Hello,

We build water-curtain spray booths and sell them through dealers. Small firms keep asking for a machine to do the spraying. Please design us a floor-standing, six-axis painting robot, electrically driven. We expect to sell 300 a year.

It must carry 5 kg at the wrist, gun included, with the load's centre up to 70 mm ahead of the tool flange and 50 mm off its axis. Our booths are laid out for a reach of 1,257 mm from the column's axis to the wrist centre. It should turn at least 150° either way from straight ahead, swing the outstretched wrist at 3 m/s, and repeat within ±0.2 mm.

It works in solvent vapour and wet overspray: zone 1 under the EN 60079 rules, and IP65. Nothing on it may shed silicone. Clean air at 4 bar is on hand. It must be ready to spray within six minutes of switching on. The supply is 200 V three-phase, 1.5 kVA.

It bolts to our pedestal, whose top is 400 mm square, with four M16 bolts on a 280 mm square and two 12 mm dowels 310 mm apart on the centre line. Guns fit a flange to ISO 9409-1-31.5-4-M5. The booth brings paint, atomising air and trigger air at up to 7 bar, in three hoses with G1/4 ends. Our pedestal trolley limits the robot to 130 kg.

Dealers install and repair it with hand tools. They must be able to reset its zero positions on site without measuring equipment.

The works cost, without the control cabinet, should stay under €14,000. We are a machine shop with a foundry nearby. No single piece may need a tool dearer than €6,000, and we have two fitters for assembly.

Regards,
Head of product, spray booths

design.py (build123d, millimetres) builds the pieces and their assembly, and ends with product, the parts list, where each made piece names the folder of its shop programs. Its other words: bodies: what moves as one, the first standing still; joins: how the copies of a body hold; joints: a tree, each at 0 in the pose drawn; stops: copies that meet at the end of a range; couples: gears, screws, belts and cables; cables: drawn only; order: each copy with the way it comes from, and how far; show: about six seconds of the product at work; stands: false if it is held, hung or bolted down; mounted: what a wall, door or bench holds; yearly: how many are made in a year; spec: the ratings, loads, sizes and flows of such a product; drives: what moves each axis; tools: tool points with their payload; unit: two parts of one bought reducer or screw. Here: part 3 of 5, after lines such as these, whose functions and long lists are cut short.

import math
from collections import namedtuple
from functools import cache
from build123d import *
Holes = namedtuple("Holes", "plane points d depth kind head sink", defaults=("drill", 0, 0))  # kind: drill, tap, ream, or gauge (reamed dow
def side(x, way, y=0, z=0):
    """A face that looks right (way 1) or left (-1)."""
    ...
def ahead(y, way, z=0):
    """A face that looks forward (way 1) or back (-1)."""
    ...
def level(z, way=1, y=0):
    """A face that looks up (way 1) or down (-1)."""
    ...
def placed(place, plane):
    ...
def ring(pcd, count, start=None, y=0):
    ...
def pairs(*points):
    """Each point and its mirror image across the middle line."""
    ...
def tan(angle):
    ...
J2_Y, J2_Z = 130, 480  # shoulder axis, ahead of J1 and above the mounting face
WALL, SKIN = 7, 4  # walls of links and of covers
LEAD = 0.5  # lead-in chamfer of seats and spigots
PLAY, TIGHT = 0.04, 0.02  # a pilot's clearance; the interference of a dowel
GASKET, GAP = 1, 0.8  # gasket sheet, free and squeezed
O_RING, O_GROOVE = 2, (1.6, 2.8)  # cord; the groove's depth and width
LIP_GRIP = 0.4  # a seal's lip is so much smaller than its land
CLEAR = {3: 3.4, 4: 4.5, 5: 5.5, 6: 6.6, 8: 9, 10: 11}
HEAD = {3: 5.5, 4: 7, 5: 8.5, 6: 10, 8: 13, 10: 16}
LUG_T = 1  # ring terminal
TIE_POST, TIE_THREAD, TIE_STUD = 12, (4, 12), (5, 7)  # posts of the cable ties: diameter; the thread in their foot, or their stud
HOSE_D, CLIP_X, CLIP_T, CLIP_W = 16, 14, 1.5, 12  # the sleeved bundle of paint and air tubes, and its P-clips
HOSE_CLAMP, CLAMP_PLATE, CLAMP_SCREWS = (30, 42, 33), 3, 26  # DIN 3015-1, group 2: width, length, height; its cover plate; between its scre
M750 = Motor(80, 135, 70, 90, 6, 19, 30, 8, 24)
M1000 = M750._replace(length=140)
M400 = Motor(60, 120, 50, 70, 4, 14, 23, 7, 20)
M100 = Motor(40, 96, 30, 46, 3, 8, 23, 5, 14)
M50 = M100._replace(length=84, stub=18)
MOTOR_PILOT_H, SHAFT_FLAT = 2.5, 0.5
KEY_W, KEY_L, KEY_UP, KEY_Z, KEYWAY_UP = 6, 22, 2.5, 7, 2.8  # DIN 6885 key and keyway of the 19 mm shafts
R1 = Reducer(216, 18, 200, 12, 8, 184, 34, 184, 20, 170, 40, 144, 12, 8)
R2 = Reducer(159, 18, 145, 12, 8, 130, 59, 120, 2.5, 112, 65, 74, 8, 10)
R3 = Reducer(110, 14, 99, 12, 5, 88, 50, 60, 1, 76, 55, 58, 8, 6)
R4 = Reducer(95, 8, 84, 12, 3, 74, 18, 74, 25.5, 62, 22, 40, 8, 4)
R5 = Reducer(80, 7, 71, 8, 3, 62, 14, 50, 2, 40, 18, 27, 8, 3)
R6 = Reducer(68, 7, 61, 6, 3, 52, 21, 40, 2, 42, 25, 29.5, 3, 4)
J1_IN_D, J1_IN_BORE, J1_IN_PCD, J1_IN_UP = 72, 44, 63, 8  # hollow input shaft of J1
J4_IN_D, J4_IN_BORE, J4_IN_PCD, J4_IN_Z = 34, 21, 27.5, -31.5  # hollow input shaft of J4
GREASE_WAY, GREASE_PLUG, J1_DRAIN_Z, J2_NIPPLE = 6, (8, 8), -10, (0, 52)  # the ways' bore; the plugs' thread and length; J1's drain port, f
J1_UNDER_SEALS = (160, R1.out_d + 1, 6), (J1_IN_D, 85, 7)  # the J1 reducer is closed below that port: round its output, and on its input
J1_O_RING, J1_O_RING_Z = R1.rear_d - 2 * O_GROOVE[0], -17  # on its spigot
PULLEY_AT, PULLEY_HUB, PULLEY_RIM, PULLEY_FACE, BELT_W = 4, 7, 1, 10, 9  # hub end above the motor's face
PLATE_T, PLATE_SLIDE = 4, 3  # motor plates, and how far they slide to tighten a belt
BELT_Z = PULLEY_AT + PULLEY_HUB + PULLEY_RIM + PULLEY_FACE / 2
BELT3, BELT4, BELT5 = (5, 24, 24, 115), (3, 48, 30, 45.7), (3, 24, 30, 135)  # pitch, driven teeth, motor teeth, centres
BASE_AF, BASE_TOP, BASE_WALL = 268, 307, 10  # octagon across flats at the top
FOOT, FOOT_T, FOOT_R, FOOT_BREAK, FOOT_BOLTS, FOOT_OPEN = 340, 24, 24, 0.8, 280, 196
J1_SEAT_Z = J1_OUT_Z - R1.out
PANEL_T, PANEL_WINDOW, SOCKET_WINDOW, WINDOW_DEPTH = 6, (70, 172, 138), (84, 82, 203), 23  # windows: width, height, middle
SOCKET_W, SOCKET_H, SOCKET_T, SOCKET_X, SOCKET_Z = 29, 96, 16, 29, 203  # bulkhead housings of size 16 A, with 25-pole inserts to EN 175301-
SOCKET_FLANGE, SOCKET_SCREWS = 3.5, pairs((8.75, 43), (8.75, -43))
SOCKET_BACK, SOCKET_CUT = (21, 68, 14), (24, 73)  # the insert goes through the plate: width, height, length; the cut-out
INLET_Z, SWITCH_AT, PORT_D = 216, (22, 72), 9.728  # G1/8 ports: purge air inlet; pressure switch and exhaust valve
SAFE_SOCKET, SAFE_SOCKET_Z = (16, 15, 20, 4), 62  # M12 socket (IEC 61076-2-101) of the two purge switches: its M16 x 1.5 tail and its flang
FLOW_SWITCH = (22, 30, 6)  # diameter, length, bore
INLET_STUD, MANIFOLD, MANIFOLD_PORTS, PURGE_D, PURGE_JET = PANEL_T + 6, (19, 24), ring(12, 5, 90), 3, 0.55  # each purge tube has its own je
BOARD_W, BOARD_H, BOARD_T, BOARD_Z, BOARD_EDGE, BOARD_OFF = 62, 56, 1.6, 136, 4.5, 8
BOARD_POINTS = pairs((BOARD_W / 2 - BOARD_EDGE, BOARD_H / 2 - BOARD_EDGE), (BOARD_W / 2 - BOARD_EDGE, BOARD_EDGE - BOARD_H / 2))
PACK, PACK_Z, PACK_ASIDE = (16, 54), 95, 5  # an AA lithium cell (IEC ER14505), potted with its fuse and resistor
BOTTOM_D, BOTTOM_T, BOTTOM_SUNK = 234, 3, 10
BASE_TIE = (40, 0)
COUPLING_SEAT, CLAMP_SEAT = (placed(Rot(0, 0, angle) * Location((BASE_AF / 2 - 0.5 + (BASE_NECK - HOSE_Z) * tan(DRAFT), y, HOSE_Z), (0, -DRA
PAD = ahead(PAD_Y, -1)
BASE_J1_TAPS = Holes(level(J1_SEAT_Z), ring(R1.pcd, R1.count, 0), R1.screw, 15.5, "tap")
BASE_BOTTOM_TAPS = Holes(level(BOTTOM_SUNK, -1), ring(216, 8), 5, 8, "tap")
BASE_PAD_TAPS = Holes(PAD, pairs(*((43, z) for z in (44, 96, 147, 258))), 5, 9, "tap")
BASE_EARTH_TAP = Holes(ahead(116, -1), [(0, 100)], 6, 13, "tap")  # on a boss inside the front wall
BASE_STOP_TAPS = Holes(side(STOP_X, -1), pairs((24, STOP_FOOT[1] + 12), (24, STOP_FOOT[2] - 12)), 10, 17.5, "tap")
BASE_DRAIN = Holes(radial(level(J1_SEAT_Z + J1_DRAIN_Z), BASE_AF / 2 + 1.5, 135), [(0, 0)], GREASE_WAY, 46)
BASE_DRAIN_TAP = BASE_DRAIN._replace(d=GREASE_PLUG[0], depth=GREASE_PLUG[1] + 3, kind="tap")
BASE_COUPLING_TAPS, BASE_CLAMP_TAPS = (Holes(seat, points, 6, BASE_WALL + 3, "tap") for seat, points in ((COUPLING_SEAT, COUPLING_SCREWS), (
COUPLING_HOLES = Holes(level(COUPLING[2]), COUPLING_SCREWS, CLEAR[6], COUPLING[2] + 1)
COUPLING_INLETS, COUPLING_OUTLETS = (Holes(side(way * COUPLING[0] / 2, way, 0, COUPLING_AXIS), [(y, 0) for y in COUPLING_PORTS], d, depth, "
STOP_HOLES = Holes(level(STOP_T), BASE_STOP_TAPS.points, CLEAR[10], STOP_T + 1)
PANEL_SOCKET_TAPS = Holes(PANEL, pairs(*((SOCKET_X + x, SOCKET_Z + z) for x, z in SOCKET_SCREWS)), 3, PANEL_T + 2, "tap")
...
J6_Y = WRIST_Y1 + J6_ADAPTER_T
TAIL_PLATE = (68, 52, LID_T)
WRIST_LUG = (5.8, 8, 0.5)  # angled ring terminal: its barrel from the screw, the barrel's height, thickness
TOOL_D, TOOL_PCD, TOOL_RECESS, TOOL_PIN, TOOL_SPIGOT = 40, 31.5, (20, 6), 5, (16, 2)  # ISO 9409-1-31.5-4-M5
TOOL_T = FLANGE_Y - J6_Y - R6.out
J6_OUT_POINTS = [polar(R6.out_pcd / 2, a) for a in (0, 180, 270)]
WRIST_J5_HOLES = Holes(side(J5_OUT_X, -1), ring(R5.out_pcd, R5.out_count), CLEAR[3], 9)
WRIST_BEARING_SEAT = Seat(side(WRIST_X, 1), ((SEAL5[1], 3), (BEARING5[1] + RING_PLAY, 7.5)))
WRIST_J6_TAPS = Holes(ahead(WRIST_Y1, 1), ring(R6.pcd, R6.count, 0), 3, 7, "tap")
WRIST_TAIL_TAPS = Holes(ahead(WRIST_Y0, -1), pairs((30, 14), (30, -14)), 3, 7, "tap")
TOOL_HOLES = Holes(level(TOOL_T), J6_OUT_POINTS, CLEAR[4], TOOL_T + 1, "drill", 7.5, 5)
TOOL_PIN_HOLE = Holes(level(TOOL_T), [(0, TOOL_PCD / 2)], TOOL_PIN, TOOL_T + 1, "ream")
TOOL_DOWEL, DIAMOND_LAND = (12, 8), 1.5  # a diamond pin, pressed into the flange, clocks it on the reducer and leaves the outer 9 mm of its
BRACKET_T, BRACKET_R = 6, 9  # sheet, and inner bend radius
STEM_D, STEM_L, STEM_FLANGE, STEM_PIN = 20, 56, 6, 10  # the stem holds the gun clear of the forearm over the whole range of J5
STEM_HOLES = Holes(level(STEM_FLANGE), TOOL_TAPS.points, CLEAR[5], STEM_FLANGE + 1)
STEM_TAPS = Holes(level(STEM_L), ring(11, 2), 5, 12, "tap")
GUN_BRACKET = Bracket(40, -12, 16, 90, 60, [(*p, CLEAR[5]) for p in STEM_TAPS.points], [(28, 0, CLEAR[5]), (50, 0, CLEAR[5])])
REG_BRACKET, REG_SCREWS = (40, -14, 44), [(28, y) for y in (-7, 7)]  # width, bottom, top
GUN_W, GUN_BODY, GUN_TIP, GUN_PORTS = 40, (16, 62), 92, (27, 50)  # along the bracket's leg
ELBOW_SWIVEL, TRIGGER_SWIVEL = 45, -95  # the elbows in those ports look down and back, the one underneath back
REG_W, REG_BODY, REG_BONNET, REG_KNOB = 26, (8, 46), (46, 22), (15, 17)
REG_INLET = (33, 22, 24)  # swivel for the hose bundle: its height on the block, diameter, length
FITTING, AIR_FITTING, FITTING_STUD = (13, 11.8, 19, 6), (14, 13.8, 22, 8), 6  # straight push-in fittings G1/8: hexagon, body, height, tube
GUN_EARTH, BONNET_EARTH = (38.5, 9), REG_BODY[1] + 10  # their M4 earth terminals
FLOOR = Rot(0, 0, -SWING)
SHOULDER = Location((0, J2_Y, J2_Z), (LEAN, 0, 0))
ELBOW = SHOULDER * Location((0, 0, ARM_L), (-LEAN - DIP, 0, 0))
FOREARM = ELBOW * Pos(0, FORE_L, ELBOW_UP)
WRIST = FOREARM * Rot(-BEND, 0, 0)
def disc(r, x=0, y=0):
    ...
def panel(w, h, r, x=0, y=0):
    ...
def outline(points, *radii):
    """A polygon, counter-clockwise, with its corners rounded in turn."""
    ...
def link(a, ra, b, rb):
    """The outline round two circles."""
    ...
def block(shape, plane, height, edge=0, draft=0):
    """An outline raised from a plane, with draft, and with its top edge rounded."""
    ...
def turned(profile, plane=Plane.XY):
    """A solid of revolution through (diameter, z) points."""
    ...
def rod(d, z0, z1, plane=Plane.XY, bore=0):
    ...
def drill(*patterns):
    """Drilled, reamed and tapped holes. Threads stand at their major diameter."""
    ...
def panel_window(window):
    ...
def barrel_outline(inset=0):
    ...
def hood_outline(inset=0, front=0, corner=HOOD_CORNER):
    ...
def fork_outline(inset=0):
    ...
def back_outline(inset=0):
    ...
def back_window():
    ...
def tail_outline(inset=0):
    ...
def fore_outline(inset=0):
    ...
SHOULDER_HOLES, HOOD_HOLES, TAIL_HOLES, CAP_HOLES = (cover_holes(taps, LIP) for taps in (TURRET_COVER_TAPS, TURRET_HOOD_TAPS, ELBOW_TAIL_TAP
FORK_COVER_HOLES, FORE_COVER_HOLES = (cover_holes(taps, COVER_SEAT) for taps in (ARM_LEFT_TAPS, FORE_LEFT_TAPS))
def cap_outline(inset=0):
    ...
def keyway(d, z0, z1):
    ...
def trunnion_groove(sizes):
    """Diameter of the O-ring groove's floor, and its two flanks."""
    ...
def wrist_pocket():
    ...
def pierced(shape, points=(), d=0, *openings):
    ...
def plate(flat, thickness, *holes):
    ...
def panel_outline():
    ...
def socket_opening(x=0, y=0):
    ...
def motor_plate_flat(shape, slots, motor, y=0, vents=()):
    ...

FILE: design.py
def cropped_disc(r, half):
    with BuildSketch() as shape:
        Circle(r)
        Rectangle(3 * r, 2 * half, mode=Mode.INTERSECT)
        fillet(shape.vertices(), 4) if len(shape.vertices()) == 4 else None
    return shape.face()


def motor_taps(motor, y=0):
    return Holes(level(PLATE_T), ring(motor.pcd, 4, y=y), motor.screw, PLATE_T + 2, "tap")


def j3_plate_flat():
    return motor_plate_flat(cropped_disc(*J3_PLATE), J3_PLATE_POINTS, M400, vents=J3_VENTS)


def j4_plate_flat():
    return motor_plate_flat(outline([*J4_PLATE, *((-x, y) for x, y in J4_PLATE[::-1])], *[4] * 6), J4_PLATE_POINTS, M100, BELT4[3])


def j5_plate_flat():
    return motor_plate_flat(cropped_disc(*J5_PLATE), J5_PLATE_POINTS, M100, vents=J5_VENTS)


def make_j3_plate():
    return plate(j3_plate_flat(), PLATE_T, motor_taps(M400))


def make_j4_plate():
    return plate(j4_plate_flat(), PLATE_T, motor_taps(M100, BELT4[3]))


def make_j5_plate():
    return plate(j5_plate_flat(), PLATE_T, motor_taps(M100))


def leg_plane(b):
    """The inner face of a bracket's leg, from the end of the bend."""
    return Plane(Location((b.toe, 0, BRACKET_T + BRACKET_R), (0, -b.angle, 0)) * Pos(0, 0, -BRACKET_R))


def foot_holes(b):
    return Holes(level(BRACKET_T), [h[:2] for h in b.foot_holes], b.foot_holes[0][2], BRACKET_T + 1)


def bracket(b):
    with BuildPart() as piece:
        extrude(outline([(b.heel, -b.width / 2), (b.toe, -b.width / 2), (b.toe, b.width / 2), (b.heel, b.width / 2)], 5, 0, 0, 5), amount=BRACKET_T)
        revolve(piece.faces().sort_by(Axis.X)[-1], Axis((b.toe, 0, BRACKET_T + BRACKET_R), (0, -1, 0)), b.angle)
        add(block(outline([(0, -b.width / 2), (b.leg, -b.width / 2), (b.leg, b.width / 2), (0, b.width / 2)], 0, 5, 5), leg_plane(b).offset(-BRACKET_T), BRACKET_T))
        drill(foot_holes(b), Holes(leg_plane(b), [h[:2] for h in b.leg_holes], b.leg_holes[0][2], BRACKET_T + 1))
    return piece.part


def make_gun_bracket():
    return bracket(GUN_BRACKET)


def regulator_bracket_flat():
    width, low, high = REG_BRACKET
    return pierced(panel(high - low, width, 5, (low + high) / 2), [*FORE_REG_TAPS.points, *REG_SCREWS], CLEAR[4])


def make_regulator_bracket():
    return plate(regulator_bracket_flat(), BRACKET_T)


def gasket(shape, opening, points, screw):
    with BuildSketch() as flat:
        add(opening)
        with Locations(*points):
            Circle(CLEAR[screw] / 2 + 3, mode=Mode.SUBTRACT)
    return plate(pierced(shape, points, CLEAR[screw], *flat.faces()), GASKET)


def make_socket_gasket():
    return gasket(panel_outline(), [panel_window(PANEL_WINDOW), panel_window(SOCKET_WINDOW)], BASE_PAD_TAPS.points, 5)


def make_connector_gasket():
    return plate(pierced(panel(SOCKET_W, SOCKET_H, 3), SOCKET_SCREWS, CLEAR[3], socket_opening()), GASKET)


def make_bottom_gasket():
    return gasket(disc(BOTTOM_D / 2), disc(FOOT_OPEN / 2), BASE_BOTTOM_TAPS.points, 5)


def make_hood_gasket():
    return gasket(hood_outline(corner=HOOD_CORNER + 1), hood_outline(*STEP_RIM, 5), HOOD_HOLES.points, 5)


def make_shoulder_gasket():
    return gasket(barrel_outline(), barrel_outline(17), SHOULDER_HOLES.points, 5)


def make_cap_gasket():
    return gasket(cap_outline(), cap_outline(BOSS_RIM), CAP_HOLES.points, 5)


def make_arm_gasket():
    return gasket(back_outline(), back_window(), ARM_BACK_TAPS.points, 4)


def make_fork_gasket():
    return gasket(fork_outline(), fork_outline(SKIN + 1), FORK_POINTS, 4)


def make_tail_gasket():
    return gasket(tail_outline(), tail_outline(BOX_WALL), TAIL_HOLES.points, 5)


def make_forearm_gasket():
    return gasket(fore_outline(), fore_outline(SKIN + 2), FORE_POINTS, 4)


def make_fork_lid_gasket():
    return gasket(panel(*CROTCH_PLATE[:2], 12), disc(CROTCH_D / 2), FORE_CROTCH_TAPS.points, 4)


def make_wrist_gasket():
    return gasket(panel(*TAIL_PLATE[:2], 5), wrist_pocket(), WRIST_TAIL_TAPS.points, 3)


def make_battery_board():
    return plate(pierced(panel(BOARD_W, BOARD_H, 0), BOARD_POINTS, 3.2), BOARD_T)


# ================================================================ bought parts
def hexagon(across_flats, z0, z1):
    with BuildSketch() as shape:
        RegularPolygon(across_flats / 2, 6, major_radius=False)
    return block(shape.face(), level(z0), z1 - z0)


def united(bodies, less=()):
    with BuildPart() as piece:
        add(list(bodies))
        if less:
            add(list(less), mode=Mode.SUBTRACT)
    return piece.part


@cache
def make_screw(standard, d, length):
    shank = [(0, -length), (0.8 * d, -length), (d, 0.1 * d - length), (d, 0)]
    if standard == "ISO4026":
        return united([turned([*shank, (0, 0)])], [hexagon(d / 2, -length / 2, 1)])
    if standard == "ISO7380":
        return united([turned([*shank, (1.9 * d, 0), (1.9 * d, 0.08 * d), (1.7 * d, 0.23 * d), (0.8 * d, 0.55 * d), (0, 0.55 * d)])], [hexagon(0.6 * d, 0.2 * d, d)])
    return united([turned([*shank, (HEAD[d], 0), (HEAD[d], 0.9 * d), (HEAD[d] - 0.2 * d, d), (0, d)])], [hexagon(0.8 * d, 0.45 * d, 2 * d)])


def make_dowel(d, length):
    return turned([(0, 0), (0.8 * d, 0), (d, 0.1 * d), (d, length - 0.1 * d), (0.8 * d, length), (0, length)])


def make_diamond_pin():
    """Its head stands on z = 0 and bears only along x."""
    (length, head), r = TOOL_DOWEL, TOOL_PIN / 2
    reliefs = [block(outline([(0, 0.6 * r), (r, DIAMOND_LAND / 2), (r, r + 1), (-r, r + 1), (-r, DIAMOND_LAND / 2)]), level(-1), head + 1).moved(Rot(0, 0, turn)) for turn in (0, 180)]
    shank = TOOL_PIN + TIGHT
    return united([turned([(0, 0.5), (TOOL_PIN - 1, 0.5), (TOOL_PIN - TIGHT, 1), (TOOL_PIN - TIGHT, head), (shank, head), (shank, length - LEAD), (shank - 1, length), (0, length)])], reliefs)


def make_standoff(d, length, stud):
    """Male and female; the stud points to -z."""
    return united([hexagon(HEAD[d], 0, length), rod(d, -stud, 0)], [rod(d, length - 2 * d - (d > 3), length + 1)])


def flatted(d, z0, z1, more=0):
    """A shaft end with a flat on +x."""
    return united([rod(d + 2 * more, z0, z1)], [block(panel(d, d, 0, d - SHAFT_FLAT + more), level(z0 - 1), z1 - z0 + 2)])


# AC servo motors: flange face on z = 0, shaft toward +z. Stator, rotor, brake, encoder and plugs are one unit
def motor_zones(m):
    """Rear ends of the stator and of the brake."""
    return 0.3 * m.frame + 8 + m.cap - m.length, m.cap - m.length


def motor_frame(m):
    return pierced(panel(m.frame, m.frame, 0.1 * m.frame), ring(m.pcd + 0.8 * HEAD[m.screw], 4), 2 * HEAD[m.screw])


@cache
def make_stator(m):
    rear = motor_zones(m)[0]
    with BuildPart() as stator:
        add(block(pierced(panel(m.frame, m.frame, 0.1 * m.frame), ring(m.pcd, 4), CLEAR[m.screw]), level(-m.flange), m.flange))
        add(block(motor_frame(m), level(rear), -rear - m.flange))
        add(turned([(0, 0), (m.pilot, 0), (m.pilot, MOTOR_PILOT_H - 0.3), (m.pilot - 0.6, MOTOR_PILOT_H), (0, MOTOR_PILOT_H)]))
        add([rod(m.shaft + 0.1, rear, 5), rod(m.frame / 2 + 1, rear + 4, -m.flange - 6)], mode=Mode.SUBTRACT)
    return stator.part


@cache
def make_rotor(m):
    rear, keyed = motor_zones(m)[0], m.shaft > 14
    with BuildPart() as rotor:
        add(rod(m.shaft, 4 - m.length, PULLEY_AT - 1))
        add(rod(m.frame / 2, rear + 4.1, -m.flange - 6.1))  # magnets
        add(rod(m.shaft, PULLEY_AT - 1, m.stub) if keyed else flatted(m.shaft, PULLEY_AT - 1, m.stub))
        if keyed:
            add(block(panel(6, KEY_W - 0.02, 0, m.shaft / 2 + KEY_UP - 3), level(KEY_Z), KEY_L))
    return rotor.part


@cache
def make_brake(m):
    front, rear = motor_zones(m)
    return united([block(motor_frame(m), level(rear), front - rear)], [rod(m.shaft + 0.1, rear, front)])


@cache
def make_encoder(m):
    return united([block(disc(0.31 * m.frame), level(m.cap - m.length, -1), m.cap, 2)], [rod(m.shaft + 0.1, 3 - m.length, 0)])


def plug_point(m, way):
    return Vector(0, way * 0.41 * m.frame, 0.55 * m.cap - m.length)


@cache
def make_plugs(m):
    """Keyed power and encoder plugs, in their sockets on the brake's back."""
    return united(block(panel(0.3 * m.frame, 0.17 * m.frame, 1.5, 0, plug_point(m, way).Y), level(m.cap - m.length, -1), 0.85 * m.cap) for way in (1, -1))


# Reducers: rear face of the flange on z = 0, output toward +z. Case, output and input are one unit
def output_floor(r):
    return -r.rear if r is R1 else round(0.35 * r.out)

def output_points(r):
    return J1_OUT_POINTS if r is R1 else J6_OUT_POINTS if r is R6 else ring(r.out_pcd, r.out_count)


def make_reducer_case(r, input_d, taps):
    floor = output_floor(r) - 0.5
    inside = [(r.out_d + 1, -r.rear)] if r is R1 else [(r.out_d + 1, floor), (input_d + 0.1, floor), (input_d + 0.1, -r.rear)]
    outside = [(r.rear_d - 1, -r.rear), (r.rear_d, LEAD - r.rear), (r.rear_d, 0), (r.od, 0), (r.od, r.flange), (r.body, r.flange), (r.body, r.front - 1), (r.body - 2, r.front), (r.out_d + 1, r.front)]
    less = [rod(CLEAR[r.screw], 0, r.flange).moved(Pos(*p)) for p in taps.points]
    if r is R1:  # the drain port, and the groove under it
        less += [rod(GREASE_WAY, -BASE_AF / 2, 0, placed(Pos(0, 0, -J1_SEAT_Z), BASE_DRAIN.plane)), rod(r.od, -O_GROOVE[1] / 2, O_GROOVE[1] / 2, level(J1_O_RING_Z), J1_O_RING)]
    if r is R2:  # its back is open to the grease
        less += [rod(2 * GREASE_WAY, -r.rear, floor).moved(Pos(*p)) for p in ring(2 * J2_NIPPLE[1], 3, 90)]
    return united([turned(outside + inside)], less)


def make_reducer_output(r, bore_d=0):
    floor, depth = output_floor(r), 2.4 * r.out_screw
    hole = rod(CLEAR[r.out_screw], floor, r.out) if r is R1 else rod(r.out_screw, r.out - depth, r.out)
    less = [hole.moved(Pos(*p)) for p in output_points(r)]
    if r is R1:
        (land, _, _), (_, seat, width) = J1_UNDER_SEALS
        low, high, at = J1_DRAIN_Z - GREASE_WAY / 2 - 1, J1_DRAIN_Z + GREASE_WAY / 2 + 1, CASE_ROOM_D / 2 - 10
        less += [rod(r.od, floor, high, bore=land), rod(seat, floor, floor + width), rod(2 * GREASE_WAY, low, r.out).moved(Pos(at, 0)), rod(GREASE_WAY, at, r.od, side(0, 1, 0, J1_DRAIN_Z))]
    if r is R2:
        less += [rod(HUB_BORE, r.out - 5, r.out)]
    if r is R6:
        less += [rod(TOOL_SPIGOT[0] + PLAY, r.out - 3, r.out), rod(TOOL_PIN, r.out - TOOL_DOWEL[1], r.out).moved(Pos(*TOOL_PIN_HOLE.points[0]))]
    return united([turned([(bore_d, floor), (r.out_d, floor), (r.out_d, r.out - LEAD), (r.out_d - 1, r.out), (bore_d, r.out)])], less)


def make_j1_input():
    top = R1.out + J1_IN_UP
    return united([rod(J1_IN_D, -R1.rear, top, bore=J1_IN_BORE)], [rod(4, top - 9, top).moved(Pos(*p)) for p in GEAR_HOLES.points])


def make_j2_input():
    top = output_floor(R2) - 0.5
    return united([rod(36, -R2.rear, top, bore=M1000.shaft + 0.02)], [keyway(M1000.shaft, -5, top)])


def make_stub_input(r, d, end):
    return united([rod(d, -r.rear - 0.5, output_floor(r) - 0.5), flatted(d, end, -r.rear - 0.5)])


def make_j4_input():
    neck = -R4.rear - 0.5
    return united([rod(26, neck, R4.out - 1, bore=J4_IN_BORE), rod(J4_IN_D, J4_IN_Z, neck, bore=J4_IN_BORE)], [rod(3, J4_IN_Z, J4_IN_Z + 5.5).moved(Pos(*p)) for p in ring(J4_IN_PCD, 6, 0)])


def make_j6_input():
    return united([rod(16, -R6.rear, output_floor(R6) - 0.5)], [flatted(M50.shaft, -5, 20, 0.01)])


def make_bearing_ring(bearing, outer):
    d, od, w = bearing
    pitch, ball = (d + od) / 2, (od - d) / 4
    a, b = (pitch + 0.6 * ball, od) if outer else (d, pitch - 0.6 * ball)
    with BuildPart() as race:
        with BuildSketch(Plane.XZ) as section:
            with Locations(((a + b) / 4, w / 2)):
                Rectangle((b - a) / 2, w)
            chamfer(section.vertices(), 0.3)
            with Locations((pitch / 2, w / 2)):
                Circle(0.52 * ball, mode=Mode.SUBTRACT)
        revolve(axis=Axis.Z)
    return race.part


def make_bearing_balls(bearing):
    d, od, w = bearing
    pitch, ball = (d + od) / 2, (od - d) / 4
    with BuildPart() as balls:
        add(rod(pitch + 0.35 * ball, w / 2 - 0.2 * ball, w / 2 + 0.6 * ball, bore=pitch - 0.35 * ball))
        with Locations((0, 0, w / 2)):
            with PolarLocations(pitch / 2, 20):
                Sphere(ball / 2)
    return balls.part


def make_lip_seal(d, od, w):
    h = od - d
    section = [(0.93, 0), (1, 0.1), (1, 0.9), (0.93, 1), (0.72, 1), (0.72, 0.3), (0.42, 0.3), (0.42, 0.95), (0.25, 0.95), (-LIP_GRIP / h, 0.72), (0.2, 0.3), (0.22, 0)]
    return turned([(d + a * h, b * w) for a, b in section])


def make_cable_sleeve(trunnion):
    """Slit, so that its barb passes the bore and springs out behind it."""
    d, top, end = trunnion[7] - 0.1, trunnion[1], -trunnion[5] - trunnion[6][2]
    wall = turned([(d - 2, end), (d - 0.4, end), (d + 1.2, end + 0.9), (d, end + 1.5), (d, top - 2), (d + 4, top), (d + 1.2, top), (d - 2, top - 1.6)])
    return united([wall], [block(panel(d, 4.5, 0, d / 2), level(end - 1), top - end + 2)])


def make_vent_bush():
    bore_d, flange_d, flange = VENT_BUSH
    return united([rod(VENT_D + TIGHT, 0, PLATE_T, bore=bore_d), rod(flange_d, PLATE_T, PLATE_T + flange, bore=bore_d)])


def strap_loop(size):
    """A closed strap on z, round a diameter or round a width and a height."""
    inside, outside = (panel(size[0] + 2 * t, size[1] + 2 * t, t) if isinstance(size, tuple) else disc(size / 2 + t) for t in (0, 1))
    return block(outside - inside, level(-2.4), 4.8)


def make_cable_tie(size, reach, stud=False):
    """Its post stands on z = 0; the strap is closed round a bundle along y."""
    under = reach - (size[1] if isinstance(size, tuple) else size) / 2
    tie = [strap_loop(size).moved(ahead(0, 1, reach).location), block(panel(8, 7, 0.5), level(under - 4), 3.5), rod(TIE_POST, 0, under - 3)]
    return united([*tie, rod(TIE_STUD[0], -TIE_STUD[1], 0)]) if stud else united(tie, [rod(TIE_THREAD[0], -1, TIE_THREAD[1])])


def make_reel_tie():
    """Closed round the reel's wall and the band on it."""
    width = REEL_WALL + BAND_T + 0.1
    return united([strap_loop((width, BAND_W)), block(panel(4, 5, 0.5, width / 2 + 2.5), level(-3.5), 7)])


def make_wrist_tie():
    """Closed round the J6 motor and the leads beside it."""
    a = M50.frame / 2
    half = [(a, a - 7), (a - 7, a), (7 - a, a), (-a, a - 7), (-a - BAND_T, 7)]
    inside = outline([*half, *((x, -y) for x, y in half[::-1])])
    with BuildSketch() as strap:
        add(inside)
        offset(amount=0.9)
        add(inside, mode=Mode.SUBTRACT)
    return united([block(strap.face(), level(-1.8), 3.6), block(panel(4, 4.4, 0.5, a + 2.5), level(-2.8), 5.6)])


def make_connector_half(sizes, plug):
    """The mated pair lies along z about the origin."""
    width, height, length = sizes
    nose = block(panel(width - 2, height - 2, 0.5), level(-length / 10), length / 4)
    if plug:
        return united([nose, block(panel(width, height, 0.5), level(0.15 * length), 0.35 * length)])
    return united([block(panel(width, height, 0.5), level(-length / 2), 0.65 * length)], [nose])


def make_tube_union():
    width, height, length = UNION
    return united([block(panel(width, height, 2, 0, UNION_ROW), level(-length / 2), length)], [rod(PURGE_D, -length, length).moved(Pos(*p)) for p in UNIONS])


def lug_mouth(screw):
    return 3.2 * screw, 0, 0.46 * screw


@cache
def make_earth_lug(screw):
    end, _, height = lug_mouth(screw)
    tongue = block(link((0, 0), screw, (1.7 * screw, 0), 0.4 * screw), level(0), LUG_T)
    return united([tongue, rod(0.9 * screw, 1.5 * screw, end, side(0, 1, 0, height))], [rod(screw + 0.4, -1, 2)])


def make_wrist_lug():
    x, height, thickness = WRIST_LUG
    return united([block(link((0, 0), 3, (x, 0), 1.6), level(0), thickness), rod(3, 0, height).moved(Pos(x, 0))], [rod(3.2, -1, 2)])


def make_o_ring(bore_d):
    with BuildPart() as cord:
        Torus((bore_d + O_RING) / 2, O_RING / 2)
    return cord.part


# Toothed belts: the driven pulley at the origin, the motor's at y = -centres
def belt_path(belt):
    """Pitch radii, the runs' slant, a run's length and the loop's length."""
    pitch, n1, n2, centres = belt
    r1, r2 = n1 * pitch / math.tau, n2 * pitch / math.tau
    slant = math.asin((r1 - r2) / centres)
    run = centres * math.cos(slant)
    return r1, r2, slant, run, 2 * run + r1 * (math.pi + 2 * slant) + r2 * (math.pi - 2 * slant)


def belt_point(belt, s, h):
    """The point s along the loop from the top of the driven pulley, h outside the pitch line."""
    r1, r2, slant, run, loop = belt_path(belt)
    way, s = (1, s % loop) if s % loop < loop / 2 else (-1, loop - s % loop)
    arc = r1 * (math.pi / 2 + slant)
    if s < arc:
        return way * (r1 + h) * math.sin(s / r1), (r1 + h) * math.cos(s / r1)
    if s < arc + run:
        return way * ((r1 + h) * math.cos(slant) - (s - arc) * math.sin(slant)), -(r1 + h) * math.sin(slant) - (s - arc) * math.cos(slant)
    turn = (loop / 2 - s) / r2
    return way * (r2 + h) * math.sin(turn), -belt[3] - (r2 + h) * math.cos(turn)


def belt_teeth(belt):
    return round(belt_path(belt)[4] / belt[0])


def make_belt(belt):
    r1, r2, _, _, loop = belt_path(belt)
    pitch, step = belt[0], loop / belt_teeth(belt)
    tooth = [(-0.3, -0.12), (-0.16, -0.42), (0.16, -0.42), (0.3, -0.12)]
    with BuildPart() as band:
        extrude(link((0, 0), r1 + 0.27 * pitch, (0, -belt[3]), r2 + 0.27 * pitch), amount=BELT_W / 2, both=True)
        inside = outline([belt_point(belt, (k + u) * step, h * pitch) for k in range(belt_teeth(belt)) for u, h in tooth][::-1])
        extrude(inside, amount=BELT_W, both=True, mode=Mode.SUBTRACT)
    return band.part


def pulley_rim(pitch, count, z0):
    """The toothed part between its flanges, with a groove on +x."""
    r = count * pitch / math.tau - 0.127 * pitch
    toothed = pierced(disc(r), ring(2 * r - 0.16 * pitch, count, 0), 0.68 * pitch)
    z1 = z0 + PULLEY_RIM + PULLEY_FACE
    return [block(toothed, level(z0 + PULLEY_RIM), PULLEY_FACE), rod(2 * r + 4, z0, z0 + PULLEY_RIM), rod(2 * r + 4, z1, z1 + PULLEY_RIM)]


SET_SCREW_WAYS = side(0, 1, 0, PULLEY_HUB / 2), ahead(0, 1, PULLEY_HUB / 2)  # onto the flat, and a quarter turn on


@cache
def make_pulley(pitch, count, d):
    return united([rod(d + 12, 0, PULLEY_HUB), *pulley_rim(pitch, count, PULLEY_HUB)], [rod(d + 0.02, -1, 30), *(rod(4, 0, 30, way) for way in SET_SCREW_WAYS)])


J4_PULLEY_WEB = STANDOFF + PLATE_T + NOSE_SEAT + J4_IN_Z - BELT_Z + PULLEY_RIM + PULLEY_FACE / 2


def make_j4_pulley():
    less = [rod(J4_IN_BORE, -1, 20), rod(J4_IN_D + PLAY, J4_PULLEY_WEB, 20), *(rod(CLEAR[3], -1, 20).moved(Pos(*p)) for p in ring(J4_IN_PCD, 6, 0))]
    return united(pulley_rim(BELT4[0], BELT4[1], 0), less)


# Sockets, purge and paint fittings
def make_socket():
    """Flange on z = 0. The plug's locking levers take the four pins."""
    width, height, length = SOCKET_BACK
    front = block(panel(SOCKET_W - 3, SOCKET_H - 20, 4), level(SOCKET_FLANGE), SOCKET_T - SOCKET_FLANGE)
    pins = [rod(3, -SOCKET_W / 2, SOCKET_W / 2, side(0, 1, y, SOCKET_T - 4)) for y in (-16, 16)]
    less = [block(panel(width, height, 2), level(SOCKET_T - 8), 9), *(rod(CLEAR[3], -1, 5).moved(Pos(*p)) for p in SOCKET_SCREWS)]
    return united([block(panel(SOCKET_W, SOCKET_H, 3), level(0), SOCKET_FLANGE), front, *pins, block(panel(width, height, 3), level(0, -1), length, 1)], less)


def make_safe_socket():
    d, tail, flange_d, flange_t = SAFE_SOCKET
    return united([rod(d, -tail, 0), hexagon(flange_d - 1, 0, flange_t), block(disc(6), level(flange_t), 11, 0.5)], [rod(8.5, flange_t + 3, 20)])


def make_port_part(across_flats, d, length, bore_d=0, stud=PANEL_T):
    """A fitting on a G1/8 stud that points to -z."""
    way = [rod(min(bore_d, 6), -stud - 1, 1), rod(bore_d, 1, length + 1)] if bore_d else []
    return united([rod(PORT_D, -stud, 0), hexagon(across_flats, 0, 5), block(disc(d / 2), level(5), length - 5, 1)], way)


def make_push_in_elbow(d, height, reach, tube_d):
    """Its tube comes in from +y."""
    outlet = ahead(0, 1, height)
    return united([rod(PORT_D, -FITTING_STUD, 0), hexagon(FITTING[0], 0, 5), rod(d - 2, 5, height), block(disc(d / 2), outlet.offset(-d / 2), reach + d / 2, 1)], [rod(tube_d, -2, reach + 1, outlet), rod(4, -9, height)])


def make_manifold():
    d, length = MANIFOLD
    ports = [way.moved(Pos(*p)) for p in MANIFOLD_PORTS for way in (rod(PURGE_JET, 10, 14), rod(PURGE_D, 13, length + 1))]
    return united([block(disc(d / 2), level(0), length, 0.5)], [rod(PORT_D, -1, 9), rod(d - 5, 9, 11), *ports])


def make_flow_switch():
    d, length, bore_d = FLOW_SWITCH
    return united([block(disc(d / 2), level(0), length, 1)], [rod(PORT_D, -1, 9), rod(bore_d, 8, length + 1)])


def make_grease_nipple():
    return united([rod(6, -5, 0), hexagon(7, 0, 3), turned([(0, 3), (4.5, 3), (4.5, 6), (6.5, 7.5), (6.5, 8.5), (4, 10.5), (0, 10.5)])])


@cache
def make_buffer(b):
    return united([block(disc(b.d / 2), level(0), b.height, min(2, b.height / 5)), rod(b.screw, -b.stud, 0)])


@cache
def make_hose_clamp():
    """The hose lies along x."""
    width, length, height = HOSE_CLAMP
    less = [rod(HOSE_D, -width, width, side(0, 1, 0, height / 2)), *(rod(CLEAR[6], -1, 2 * height).moved(Pos(*p)) for p in ring(CLAMP_SCREWS, 2))]
    return united([block(panel(width, length, 2), level(0), height), block(panel(width, length - 1.5, 2), level(height), CLAMP_PLATE)], less)


@cache
def make_clip():
    """The screw hole at the origin, the loop toward +x, the hose along y."""
    r = HOSE_D / 2 + CLIP_T
    loop = Plane((CLIP_X, 0, r), z_dir=(0, 1, 0))
    foot = block(panel(CLIP_X + 6, CLIP_W - 0.4, 0, CLIP_X / 2 - 3), level(0), 2 * CLIP_T)
    return united([foot, rod(2 * r - 0.02, -CLIP_W / 2, CLIP_W / 2, loop)], [rod(HOSE_D, -9, 9, loop), rod(CLEAR[4], -1, 5)])


# Gun and regulator lie along x on their brackets, with the mounting face on z = 0.
GUN_AXIS, REG_AXIS = side(0, 1, 0, GUN_W / 2), side(0, 1, 0, REG_W / 2)
GUN_FITTINGS = [*(level(GUN_W).location * Location((x, 0, 0), (0, 0, ELBOW_SWIVEL)) for x in GUN_PORTS),
                ahead(GUN_W / 2, 1, GUN_W / 2).location * Location((-sum(GUN_BODY) / 2, 0, 0), (0, 0, TRIGGER_SWIVEL))]
GUN_TERMINAL, BONNET_TERMINAL = Location((*GUN_EARTH, GUN_W), (0, 0, 90)), ahead(REG_BONNET[0] / 2 + 1, 1, REG_W / 2).location * Location((-BONNET_EARTH, 0, 0), (0, 0, -90))


def make_gun():
    x0, x1 = GUN_BODY
    nose = turned([(0, x0 - 10), (20, x0 - 10), (24, x0 - 8), (24, x1), (26, x1), (26, x1 + 6), (32, x1 + 6), (32, x1 + 18), (24, x1 + 20), (8, x1 + 21), (3, x1 + 24), (0, x1 + 24)], GUN_AXIS)
    horns = [block(panel(6, 6, 1.5, 0, way * 10), GUN_AXIS.offset(x1 + 18), GUN_TIP - x1 - 18) for way in (1, -1)]
    less = [rod(5, 0, 10).moved(Pos(x, y)) for x, y, _ in GUN_BRACKET.leg_holes] + [rod(PORT_D, -8, 0).moved(place) for place in GUN_FITTINGS] + [rod(4, -7, 0).moved(GUN_TERMINAL)]
    return united([block(panel(GUN_W, GUN_W, 6), GUN_AXIS.offset(x0), x1 - x0), nose, *horns], less)


def make_regulator_body():
    body = block(panel(REG_W, REG_W, 3), REG_AXIS.offset(REG_BODY[0]), REG_BODY[1] - REG_BODY[0])
    swivel = block(disc(REG_INLET[1] / 2, REG_INLET[0]), ahead(-REG_W / 2, -1, REG_W / 2), REG_INLET[2], 3)
    return united([body, swivel], [rod(10, REG_BODY[1] - 6, REG_BODY[1], REG_AXIS), *(rod(4, 0, 11.5).moved(Pos(*p)) for p in REG_SCREWS)])


def make_regulator_bonnet():
    (d, h), x = REG_BONNET, REG_BODY[1]
    dome = turned([(0, x), (24, x), (d, x + 6), (d, x + 14), (d - 10, x + 18), (18, x + h), (0, x + h)], REG_AXIS)
    return united([dome, rod(10, x - 5, x, REG_AXIS), rod(11, -5, 0).moved(BONNET_TERMINAL)], [rod(6, x + h - 9, x + h, REG_AXIS), rod(4, -7, 0).moved(BONNET_TERMINAL)])


def make_regulator_knob():
    seat = REG_AXIS.offset(REG_BODY[1] + REG_BONNET[1])
    return united([block(disc(REG_KNOB[0] / 2), seat, REG_KNOB[1], 3), rod(6, -8, 0, seat)])


# ================================================================ places
def on(frame, plane, lift=0):
    return frame * plane.offset(lift).location


def spots(frame, holes, lift=0, only=None):
    """Where the screws of a pattern bear: lift above its plane, or down in its counterbores."""
    return [frame * holes.plane.location * Pos(x, y, lift - holes.sink) for x, y in (only or holes.points)]


def motor_spots(frame, m):
    return [frame * Location((x, y, -m.flange), (180, 0, 0)) for x, y in ring(m.pcd, 4)]


def motor_phase(belt):
    return Rot(0, 0, -90 + 180 / belt[2] * (belt_teeth(belt) % 2))


STILL, QUARTER, OVER = Location(), Rot(0, 0, 90), Rot(180, 0, 0)
PLATE_AT = on(FLOOR, PAD, GAP)
BOARD_AT = PLATE_AT * Location((0, BOARD_Z, -BOARD_OFF), (0, 180, 0))
BOTTOM_AT = on(FLOOR, level(BOTTOM_SUNK, -1))
PORTS_AT = spots(PLATE_AT, PANEL_PORTS)
EARTH_AT = spots(FLOOR, BASE_EARTH_TAP)[0]
MANIFOLD_AT, SWITCH_PLACE, FLOW_SWITCH_AT = (port * Pos(0, 0, -PANEL_T) * OVER for port in PORTS_AT)
SOCKETS_AT = [PLATE_AT * Pos(x, z, PANEL_T) for x, z in pairs((SOCKET_X, SOCKET_Z))]
SAFE_SOCKET_AT, PACK_CLIP_AT = spots(PLATE_AT, PANEL_SAFE_TAP)[0], spots(PLATE_AT, PANEL_PACK_TAP, -PANEL_T)[0] * QUARTER * OVER
PACK_AT = on(PACK_CLIP_AT * Pos(CLIP_X, 0), ahead(-PACK[1] / 2 - PACK_ASIDE, 1, PACK[0] / 2 + CLIP_T))
J1_AT, MESH = Pos(0, 0, J1_SEAT_Z), Rot(0, 0, -90)
GEAR_AT, PINION_AT = Pos(0, 0, GEAR_Z) * MESH, Pos(0, J1_MOTOR_Y, GEAR_Z - (PINION_W - GEAR_W) / 2) * MESH
MOTOR1 = Pos(0, J1_MOTOR_Y, CASE_TOP) * MESH * OVER
STOP_AT = on(FLOOR, BASE_STOP_TAPS.plane)
HOOD_AT, SHOULDER_COVER_AT, CAP_AT = on(STILL, level(STEP_Z)), on(STILL, BARREL), on(STILL, BOSS)
J2_AT, J2_OUT_AT = on(STILL, side(J2_SEAT_X - R2.flange, 1, J2_Y, J2_Z)), on(SHOULDER, side(J2_SEAT_X - R2.flange, 1))
ADAPTER_AT, MOTOR2 = on(STILL, TURRET_J2_TAPS.plane, R2.flange), J2_AT * Pos(0, 0, -ADAPTER_T)
TRUNNION2_AT, TRUNNION3_AT, TRUNNION5_AT = on(STILL, TURRET_TRUNNION_TAPS.plane), on(SHOULDER, ARM_TRUNNION_TAPS.plane), on(FOREARM, FORE_TRUNNION_TAPS.plane)
BEARING2_AT, BEARING3_AT, BEARING5_AT = (on(frame, seat.plane, -seat.steps[k][1]) for frame, seat, k in ((SHOULDER, ARM_BEARING_SEAT, 0), (ELBOW, ELBOW_BEARING_SEAT, 0), (WRIST, WRIST_BEARING_SEAT, 1)))
BACK_AT, DRIVE3, DRIVE5 = on(SHOULDER, BACK), on(SHOULDER, FORK_LEFT), on(FOREARM, FORE_LEFT)
BACK_TOP = BACK_AT * Pos(0, 0, GAP + BACK_T)
HUB_PLATE_AT, CLAMP_RING_AT = on(SHOULDER, ARM_HUB_BORE.plane), on(ELBOW, side(J3_OUT_X + DRUM_WALL, 1))
J3_AT, J3_OUT_AT = on(SHOULDER, ARM_J3_TAPS.plane, R3.flange) * OVER, on(ELBOW, side(J3_SEAT_X - R3.flange, 1))
J5_AT, J5_OUT_AT = on(FOREARM, FORE_J5_TAPS.plane, R5.flange) * OVER, on(WRIST, side(J5_SEAT_X - R5.flange, 1))
NOSE_AT = on(ELBOW, BOX_FRONT)
J4_AT, DRIVE4 = NOSE_AT * Pos(0, 0, NOSE_SEAT), NOSE_AT * Location((0, 0, -STANDOFF - PLATE_T), (0, 0, 180))
J4_PLATE_AT, J4_PULLEY_AT = NOSE_AT * Pos(0, 0, -STANDOFF - PLATE_T), DRIVE4 * Pos(0, 0, PULLEY_AT + PULLEY_HUB) * QUARTER
MOTOR3, MOTOR4, MOTOR5 = (drive * Pos(0, -belt[3]) for drive, belt in ((DRIVE3, BELT3), (DRIVE4, BELT4), (DRIVE5, BELT5)))
ROTOR3, ROTOR4, ROTOR5 = (motor * motor_phase(belt) for motor, belt in ((MOTOR3, BELT3), (MOTOR4, BELT4), (MOTOR5, BELT5)))
ROOT_AT, TAIL_AT = on(FOREARM, ahead(J4_OUT_Y, 1)), on(ELBOW, BOX_BACK)
LID_AT, WRIST_LID_AT = on(FOREARM, FORE_CROTCH_TAPS.plane), on(WRIST, WRIST_TAIL_TAPS.plane)
J6_ADAPTER_AT, J6_AT, MOTOR6 = (on(WRIST, ahead(y, 1)) for y in (WRIST_Y1, J6_Y, WRIST_Y1 - J6_SPIGOT[1]))
MOTOR6_SCREWS = motor_spots(MOTOR6, M50)
WRIST_LUG_AT = MOTOR6_SCREWS[2] * Rot(0, 0, 180)
TOOL_AT = J6_AT * Pos(0, 0, R6.out)
STEM_AT = TOOL_AT * Pos(0, 0, TOOL_T)
GUN_BRACKET_AT = STEM_AT * Location((0, 0, STEM_L), (0, 0, 180))
GUN_AT = on(GUN_BRACKET_AT, leg_plane(GUN_BRACKET))
REG_BRACKET_AT, REG_AT = on(FOREARM, REG_SEAT), on(FOREARM, REG_SEAT, BRACKET_T)
ARM_CLIP = BACK_TOP * Location((*BACK_CLIP, 0), (0, 0, BACK_CLIP_TURN))
FORK_CLIP, ELBOW_CLIP = spots(SHOULDER, ARM_CLIP_TAP)[0] * Rot(0, 0, FORK_CLIP_TURN), spots(ELBOW, ELBOW_CLIP_TAPS)[0] * Rot(0, 0, 95)
STRIP_AT = on(SHOULDER, FORK_FLOORS[1])
UP, HUB = Pos(0, 0, GAP), Pos(0, 0, PULLEY_AT)
COUPLING_AT, BASE_CLAMP_AT, CAP_CLAMP_AT = on(FLOOR, COUPLING_SEAT), on(FLOOR, CLAMP_SEAT), on(CAP_AT * UP, CAP_HOSE_TAPS.plane) * Rot(0, 0, -CAP_HOSE_DIP)
OUTLETS_AT = spots(COUPLING_AT, COUPLING_OUTLETS)
BONDS_AT = [spots(FOREARM, FORE_REG_TAPS, BRACKET_T)[1] * QUARTER, REG_AT * BONNET_TERMINAL, GUN_AT * GUN_TERMINAL]
CONNECTOR_AT, REEL_AT = on(ELBOW, ahead(CONNECTOR_TIE[0], 1, CONNECTOR_TIE[1])), on(WRIST, side(0, 1))
REEL_TIE_AT = on(REEL_AT * Rot(0, 0, REEL_TIE_WAY) * Pos(WRAP_R - REEL_WALL / 2 - 0.05, 0), ahead(0, 1, BAND_X))
TUBE_TIES_AT, BAND_TIES_AT = spots(SHOULDER, ARM_TIE_TAP) + spots(FOREARM, FORE_TUBE_TAP), spots(FOREARM, FORE_BAND_TAPS)

TIES = {  # between the lengths that twist, each behind a cover that is closed after it: link, strap, height of the strap's middle, place
    "Base tie": ("base", 31, 43, BOTTOM_AT * UP * Pos(*BASE_TIE) * QUARTER * OVER),
    "Turret tie": ("turret", 24, 34, Location((*TURRET_TIE, CASE_TOP), (0, 0, -math.degrees(math.atan2(*TURRET_TIE))))),
    "Arm tie": ("arm", 24, 34, BACK_AT * UP * Pos(*ARM_TIE) * OVER),
    "Elbow tie": ("elbow", 24, 36, spots(ELBOW, ELBOW_TIE_HOLE, -BOX_WALL)[0] * QUARTER * OVER),
    "Connector tie": ("elbow", (STACK_H, POWER_CONNECTOR[0]), BOX_X - BOX_WALL, spots(ELBOW, ELBOW_LEFT_HOLES, -BOX_WALL)[0] * QUARTER * OVER),
    "Twist tie": ("elbow", 16, BOX_X - BOX_WALL, spots(ELBOW, ELBOW_LEFT_HOLES, -BOX_WALL)[1] * QUARTER * OVER),
    "Forearm tie": ("forearm", 16, TIE_PAD[2], FOREARM * Location(TIE_PAD, (0, 0, -16)) * OVER),
}


def all_spots(frame, patterns, lift=0):
    return [place for holes in patterns for place in spots(frame, holes, lift)]


def face_ring(frame, groove):
    return on(frame, groove.plane, O_RING / 2 - O_GROOVE[0]) * make_o_ring(groove.d)


def pilot_ring(frame, sizes):
    return frame * Pos(0, 0, -sizes[3] / 2) * make_o_ring(trunnion_groove(sizes)[0])


def set_screw_spots(pulley, d):
    return [on(pulley * HUB, way, d / 2 - flat + 6) for way, flat in zip(SET_SCREW_WAYS, (SHAFT_FLAT, 0))]


CAP, BUTTON, GRUB = "ISO4762", "ISO7380", "ISO4026"
# Every screw has a locking patch. Those whose hole runs through into a purged room or a grease room are set with thread sealant.
# The output screws of the reducers are of class 12.9, and tightened to 50 kN on J2 and 17.5 kN on J3.
# Faces that meet metal on metal in the wall of such a room are set with anaerobic flange sealant: the flanges of all reducers, the gear case on the J1 output,
# the centre gear on its shaft, the nose plate, the forearm's root, and both faces of the J6 adapter.
SCREWS = {  # name: body, standard, thread, length, places
    "J1 case screw": ("base", CAP, 8, 30, spots(FLOOR, BASE_J1_TAPS, R1.flange)),
    "J1 stop screw": ("base", CAP, 10, 35, spots(STOP_AT, STOP_HOLES)),
    "J1 grease plug": ("base", GRUB, *GREASE_PLUG, spots(FLOOR, BASE_DRAIN_TAP, -1)),
    "Bottom screw": ("base", BUTTON, 5, 10, spots(FLOOR, BASE_BOTTOM_TAPS, GAP + BOTTOM_T)),
    "Base tie screw": ("base", BUTTON, 4, 12, [BOTTOM_AT * UP * Pos(*BASE_TIE, BOTTOM_T)]),
    "Socket plate screw": ("base", CAP, 5, 14, spots(FLOOR, BASE_PAD_TAPS, GAP + PANEL_T)),
    "Earth screw": ("base", CAP, 6, 12, spots(FLOOR, BASE_EARTH_TAP, LUG_T)),
    "Socket screw": ("base", CAP, 3, 10, spots(PLATE_AT, PANEL_SOCKET_TAPS, GAP + SOCKET_FLANGE)),
    "Board screw": ("base", CAP, 3, 6, [BOARD_AT * Pos(x, y, BOARD_T) for x, y in BOARD_POINTS]),
    "Battery clip screw": ("base", BUTTON, 4, 8, [PACK_CLIP_AT * Pos(0, 0, 2 * CLIP_T)]),
    "Coupling screw": ("base", CAP, 6, 35, spots(COUPLING_AT, COUPLING_HOLES)),
    "Base clamp screw": ("base", CAP, 6, 45, spots(FLOOR, BASE_CLAMP_TAPS, HOSE_CLAMP[2] + CLAMP_PLATE)),
    "J1 output screw": ("turret", CAP, 8, 75, spots(STILL, CASE_OUT_TAPS, R1.out + R1.rear)),
    "Gear case screw": ("turret", CAP, 6, 16, spots(STILL, CASE_RIM_HOLES)),
    "Centre gear screw": ("J1 input", CAP, 4, 12, spots(GEAR_AT, GEAR_HOLES)),
    "Pinion set screw": ("J1 rotor", GRUB, 5, 6, spots(PINION_AT, PINION_TAP, (M750.shaft - PINION_HUB_D) / 2 + 6)),
    "J1 tube screw": ("turret", BUTTON, 4, 10, spots(STILL, CASE_TUBE_TAPS, TUBE1[1])),
    "J1 motor screw": ("turret", CAP, 6, 20, motor_spots(MOTOR1, M750)),
    "Hood screw": ("turret", CAP, 5, 16, spots(HOOD_AT * UP, HOOD_HOLES)),
    "J2 case screw": ("turret", CAP, 8, 45, spots(ADAPTER_AT, ADAPTER_HOLES)),
    "J2 motor screw": ("turret", CAP, 6, 16, motor_spots(MOTOR2, M1000)),
    "J2 trunnion screw": ("turret", CAP, 6, 20, spots(STILL, TURRET_TRUNNION_TAPS, TRUNNION2[1])),
    "Shoulder cover screw": ("turret", CAP, 5, 16, spots(SHOULDER_COVER_AT * UP, SHOULDER_HOLES)),
    "Cable cap screw": ("turret", CAP, 5, 16, spots(CAP_AT * UP, CAP_HOLES)),
    "Eye bolt plug": ("turret", GRUB, 12, 12, all_spots(STILL, TURRET_EYE_TAPS)),
    "Test plug": ("turret", BUTTON, 8, 10, spots(STILL, TURRET_PLUG_TAP)),
    "Cap clamp screw": ("turret", CAP, 6, 50, spots(CAP_AT * UP, CAP_HOSE_TAPS, HOSE_CLAMP[2] + CLAMP_PLATE)),
    "J2 output screw": ("arm", CAP, 10, 40, spots(HUB_PLATE_AT, HUB_PLATE_HOLES)),
    "J2 grease plug": ("arm", GRUB, *GREASE_PLUG, spots(SHOULDER, ARM_GREASE_TAP, -1)),
    "Arm tie screw": ("arm", BUTTON, 4, 12, [BACK_TOP * Pos(*ARM_TIE)]),
    "Arm cover screw": ("arm", BUTTON, 4, 12, [BACK_TOP * Pos(*p) for p in BACK_POINTS if p != BACK_CLIP]),
    "Arm clip screw": ("arm", BUTTON, 4, 16, [ARM_CLIP * Pos(0, 0, 2 * CLIP_T)]),
    "Fork clip screw": ("arm", BUTTON, 4, 10, [FORK_CLIP * Pos(0, 0, 2 * CLIP_T)]),
    "J3 case screw": ("arm", CAP, 5, 25, spots(SHOULDER, ARM_J3_TAPS, R3.flange)),
    "J3 trunnion screw": ("arm", CAP, 5, 16, spots(SHOULDER, ARM_TRUNNION_TAPS, TRUNNION3[1])),
    "J3 motor screw": ("arm", CAP, 4, 12, motor_spots(MOTOR3, M400)),
    "J3 plate screw": ("arm", CAP, 4, 12, spots(SHOULDER, ARM_PLATE_TAPS, PLATE_T)),
    "J3 motor set screw": ("J3 rotor", GRUB, 4, 6, set_screw_spots(ROTOR3, M400.shaft)),
    "J3 input set screw": ("J3 input", GRUB, 4, 6, set_screw_spots(DRIVE3 * QUARTER, M400.shaft)),
    "Belt cover screw": ("arm", CAP, 4, 20, spots(DRIVE3 * UP, FORK_COVER_HOLES)),
    "Fork cover screw": ("arm", CAP, 4, 20, spots(on(SHOULDER, FORK_RIGHT, GAP), FORK_COVER_HOLES)),
    "J3 output screw": ("elbow", CAP, 6, 25, [CLAMP_RING_AT * Pos(*p, CLAMP_T) for p in ELBOW_J3_HOLES.points]),
    "Elbow tie screw": ("elbow", BUTTON, 4, 16, all_spots(ELBOW, (ELBOW_TIE_HOLE, ELBOW_LEFT_HOLES))),
    "Tail cover screw": ("elbow", CAP, 5, 16, spots(TAIL_AT * UP, TAIL_HOLES)),
    "Nose screw": ("elbow", CAP, 5, 30, spots(NOSE_AT, NOSE_HOLES)),
    "J4 case screw": ("elbow", CAP, 3, 14, spots(NOSE_AT, NOSE_J4_TAPS, R4.flange)),
    "J4 motor screw": ("elbow", CAP, 3, 10, motor_spots(MOTOR4, M100)),
    "J4 plate screw": ("elbow", CAP, 4, 10, [J4_PLATE_AT * Pos(*p) * OVER for p in J4_PLATE_POINTS]),
    "J4 pulley screw": ("J4 input", CAP, 3, 12, [J4_PULLEY_AT * Pos(*p) * OVER for p in ring(J4_IN_PCD, 6, 0)]),
    "J4 motor set screw": ("J4 rotor", GRUB, 4, 6, set_screw_spots(ROTOR4, M100.shaft)),
    "Elbow clip screw": ("elbow", BUTTON, 4, 10, [ELBOW_CLIP * Pos(0, 0, 2 * CLIP_T)]),
    "J4 output screw": ("forearm", CAP, 4, 20, spots(ROOT_AT, ROOT_OUT_HOLES)),
    "J4 tube screw": ("forearm", BUTTON, 3, 8, spots(ROOT_AT, ROOT_TUBE_TAPS, TUBE4[3])),
    "Forearm screw": ("forearm", CAP, 5, 16, spots(ROOT_AT, ROOT_HOLES)),
    "Forearm tie screw": ("forearm", BUTTON, 4, 16, spots(FOREARM, FORE_TIE_HOLE)),
    "Fork lid screw": ("forearm", BUTTON, 4, 14, spots(FOREARM, FORE_CROTCH_TAPS, GAP + CROTCH_PLATE[2])),
    "J5 case screw": ("forearm", CAP, 3, 14, spots(FOREARM, FORE_J5_TAPS, R5.flange)),
    "J5 trunnion screw": ("forearm", CAP, 3, 12, spots(FOREARM, FORE_TRUNNION_TAPS, TRUNNION5[1])),
    "J5 motor screw": ("forearm", CAP, 3, 10, motor_spots(MOTOR5, M100)),
    "J5 plate screw": ("forearm", CAP, 4, 12, spots(FOREARM, FORE_PLATE_TAPS, PLATE_T)),
    "J5 motor set screw": ("J5 rotor", GRUB, 4, 6, set_screw_spots(ROTOR5, M100.shaft)),
    "J5 input set screw": ("J5 input", GRUB, 4, 6, set_screw_spots(DRIVE5 * QUARTER, M100.shaft)),
    "Left forearm cover screw": ("forearm", CAP, 4, 20, spots(DRIVE5 * UP, FORE_COVER_HOLES)),
    "Right forearm cover screw": ("forearm", CAP, 4, 20, spots(on(FOREARM, FORE_RIGHT, GAP), FORE_COVER_HOLES)),
    "Regulator bracket screw": ("forearm", BUTTON, 4, 14, [place * Pos(0, 0, LUG_T * k) for k, place in enumerate(spots(FOREARM, FORE_REG_TAPS, BRACKET_T))]),
    "Bonnet earth screw": ("forearm", CAP, 4, 6, [BONDS_AT[1] * Pos(0, 0, LUG_T)]),
    "Regulator screw": ("forearm", BUTTON, 4, 16, [REG_BRACKET_AT * Pos(*p) * OVER for p in REG_SCREWS]),
    "J5 output screw": ("wrist", CAP, 3, 14, [place * OVER for place in spots(WRIST, WRIST_J5_HOLES, J5_OUT_X + WRIST_POCKET[0] / 2)]),
    "J6 motor screw": ("wrist", CAP, 3, 12, [place * Pos(0, 0, WRIST_LUG[2] * (k == 2)) for k, place in enumerate(MOTOR6_SCREWS)]),
    "J6 case screw": ("wrist", CAP, 3, 20, spots(WRIST, WRIST_J6_TAPS, J6_ADAPTER_T + R6.flange)),
    "Wrist lid screw": ("wrist", BUTTON, 3, 12, spots(WRIST, WRIST_TAIL_TAPS, GAP + TAIL_PLATE[2])),
    "Tool flange screw": ("tool", CAP, 4, 16, spots(TOOL_AT, TOOL_HOLES)),
    "Gun stem screw": ("tool", BUTTON, 5, 12, spots(STEM_AT, STEM_HOLES)),
    "Gun bracket screw": ("tool", CAP, 5, 16, spots(STEM_AT, STEM_TAPS, BRACKET_T)),
    "Gun screw": ("tool", CAP, 5, 14, [GUN_AT * Pos(x, y, -BRACKET_T) * OVER for x, y, _ in GUN_BRACKET.leg_holes]),
    "Gun earth screw": ("tool", CAP, 4, 6, [BONDS_AT[2] * Pos(0, 0, LUG_T)]),
}


def screws(name):
    _, standard, d, length, places = SCREWS[name]
    return [place * make_screw(standard, d, length) for place in places]


def spot(frame, *point):
    return [round(v, 3) for v in (frame * Pos(*point)).position]


def heading(frame, *way):
    return [round(v, 6) for v in ((frame * Pos(*way)).position - frame.position).normalized()]


# ---------------------------------------------------------------- cables and hoses
# Supply, from the cabinet (left out) through the three sockets:
#   200 V three-phase from six servo amplifiers: J1 4.2 A, J2 5.6 A, J3 2.8 A, J4 and J5 1.1 A, J6 0.7 A, three times that at peak.
#     Each motor has its power cable: U, V, W and earth (1.0 mm2 for J1 and J2, 0.5 for J3, 0.3 for J4 and J5, 0.2 for J6) and a brake pair.
#     The power socket's poles bear 10 A: J1 and J2 (12.6 and 16.8 A at peak) take two a phase, the others one, 24 of its 25.
#     The lines to J5 and J6 part under the tail cover, power and encoders at a connector each, so that the J4 belt goes over them.
#   24 V, 2.1 A from six brake outputs: seven poles of the signal socket, a lead to the ends of the power cables, the brake pairs. A brake is shut when it has no current.
#   5 V, 0.6 A for the six encoders: signal socket, 18-core lead, battery board, then one encoder cable each (5 V, 0 V, data pair, battery pair, protector pair).
#   The board puts the six motors' thermal protectors in series. The loop goes by the same lead to the cabinet's over-temperature input (5 V, 10 mA), which stops all drives when it opens.
#   3.6 V from the potted battery keeps the encoders' turn counts, through a fuse, a resistor and two diodes, with a return of its own.
#     The board has two sockets for it: the new battery is plugged in before the old one is taken off.
#   The pressure switch and the flow switch are intrinsically safe. Their blue leads end at a socket of their own, over 50 mm from all terminals that are not,
#     and go on in their own cable to the barriers of the purge timer. That closes the 200 V, 24 V, both poles of the 5 V, the data lines and the protectors' loop
#     only after 54 l/min have left by the relief valve for 300 s without a break. Lost pressure opens them all and calls for a new purge.
#     The stop button opens the contactor of all six amplifiers.
#   Protective earth goes from the power socket to the stud in the base, and to each motor's frame in its power cable, so that each link has its own.
#     A bonding wire runs from the stud to the wrist. Two more, outside, go from the forearm to the regulator's bonnet and to the gun's body: no static passes a bearing.
#   The fuses and the amplifiers' current limits are in the cabinet.
#   Purge air comes in at the socket plate at 4 bar. Five choked jets give 12 l/min each, whatever the length of their tube, to the hood, the J2 motor, the far end of
#     each belt room and the wrist, and the air flows back through the links. One blocked tube leaves 48 l/min, and the flow switch open.
#     In 300 s each end gets 60 l; the 11 l beyond J2 get 180 l, and the 28 l of the whole 300 l, where five changes are asked.
FRAMES = {"base": FLOOR, "turret": STILL, "arm": SHOULDER, "elbow": ELBOW, "forearm": FOREARM, "wrist": WRIST, "tool": WRIST}


def way(body, *points, frame=None):
    """Corners of a cable's way, in the frame of their link."""
    return [(body, ((frame or FRAMES[body]) * Pos(*p)).position) for p in points]


def beside(corners, across, slot):
    """The corners of one cable in a bundle; the bundle's width lies along across where it starts."""
    runs = [(b[1] - a[1]).normalized() for a, b in zip(corners, corners[1:])]
    u = (Vector(across) - runs[0] * runs[0].dot(Vector(across))).normalized()
    off, found = u * slot[0] + runs[0].cross(u) * slot[1], []
    for (body, p), before, after in zip(corners[1:], runs, runs[1:]):
        k = off.dot(after) / (1 + before.dot(after))
        found.append((body, p + off - before * k))
        off -= (before + after) * k
    return found


def node(body, p, run):
    return [body, [round(v, 2) for v in p], [round(v, 4) for v in Vector(run).normalized()]]


def rounded(corners, radius):
    """Straight runs between the corners, and an arc at each."""
    runs = [b[1] - a[1] for a, b in zip(corners, corners[1:])]
    turns = [0, *(tan(a.get_angle(b) / 2) for a, b in zip(runs, runs[1:])), 0]
    room = [0.94 * run.length / max(a + b, 0.01) for run, a, b in zip(runs, turns, turns[1:])]
    nodes = [node(*corners[0], runs[0])]
    for k, (body, p) in enumerate(corners[1:-1]):
        r, before, after = min(max(radius, 6 / max(turns[k + 1], 0.001)), room[k], room[k + 1]), runs[k].normalized(), runs[k + 1].normalized()
        reach = r * turns[k + 1]
        middle = [node(body, p + (after - before).normalized() * (math.hypot(r, reach) - r), before + after)] if turns[k + 1] > 0.4 else []
        nodes += [node(body, p - before * reach, before), *middle, node(body, p + after * reach, after)] if reach > 0.1 else [node(body, p, after)]
    return [*nodes, node(*corners[-1], runs[-1])]


def cable(d, finish, corners, radius=0, onward=()):
    return {"d": d, "finish": finish, "through": [*rounded(corners, radius or max(4 * d, 24)), *onward]}


def through_tie(name, *stations):
    """Corners on the line through a tie's strap."""
    body, _, reach, place = TIES[name]
    return way(body, *((0, y, reach) for y in stations), frame=place)
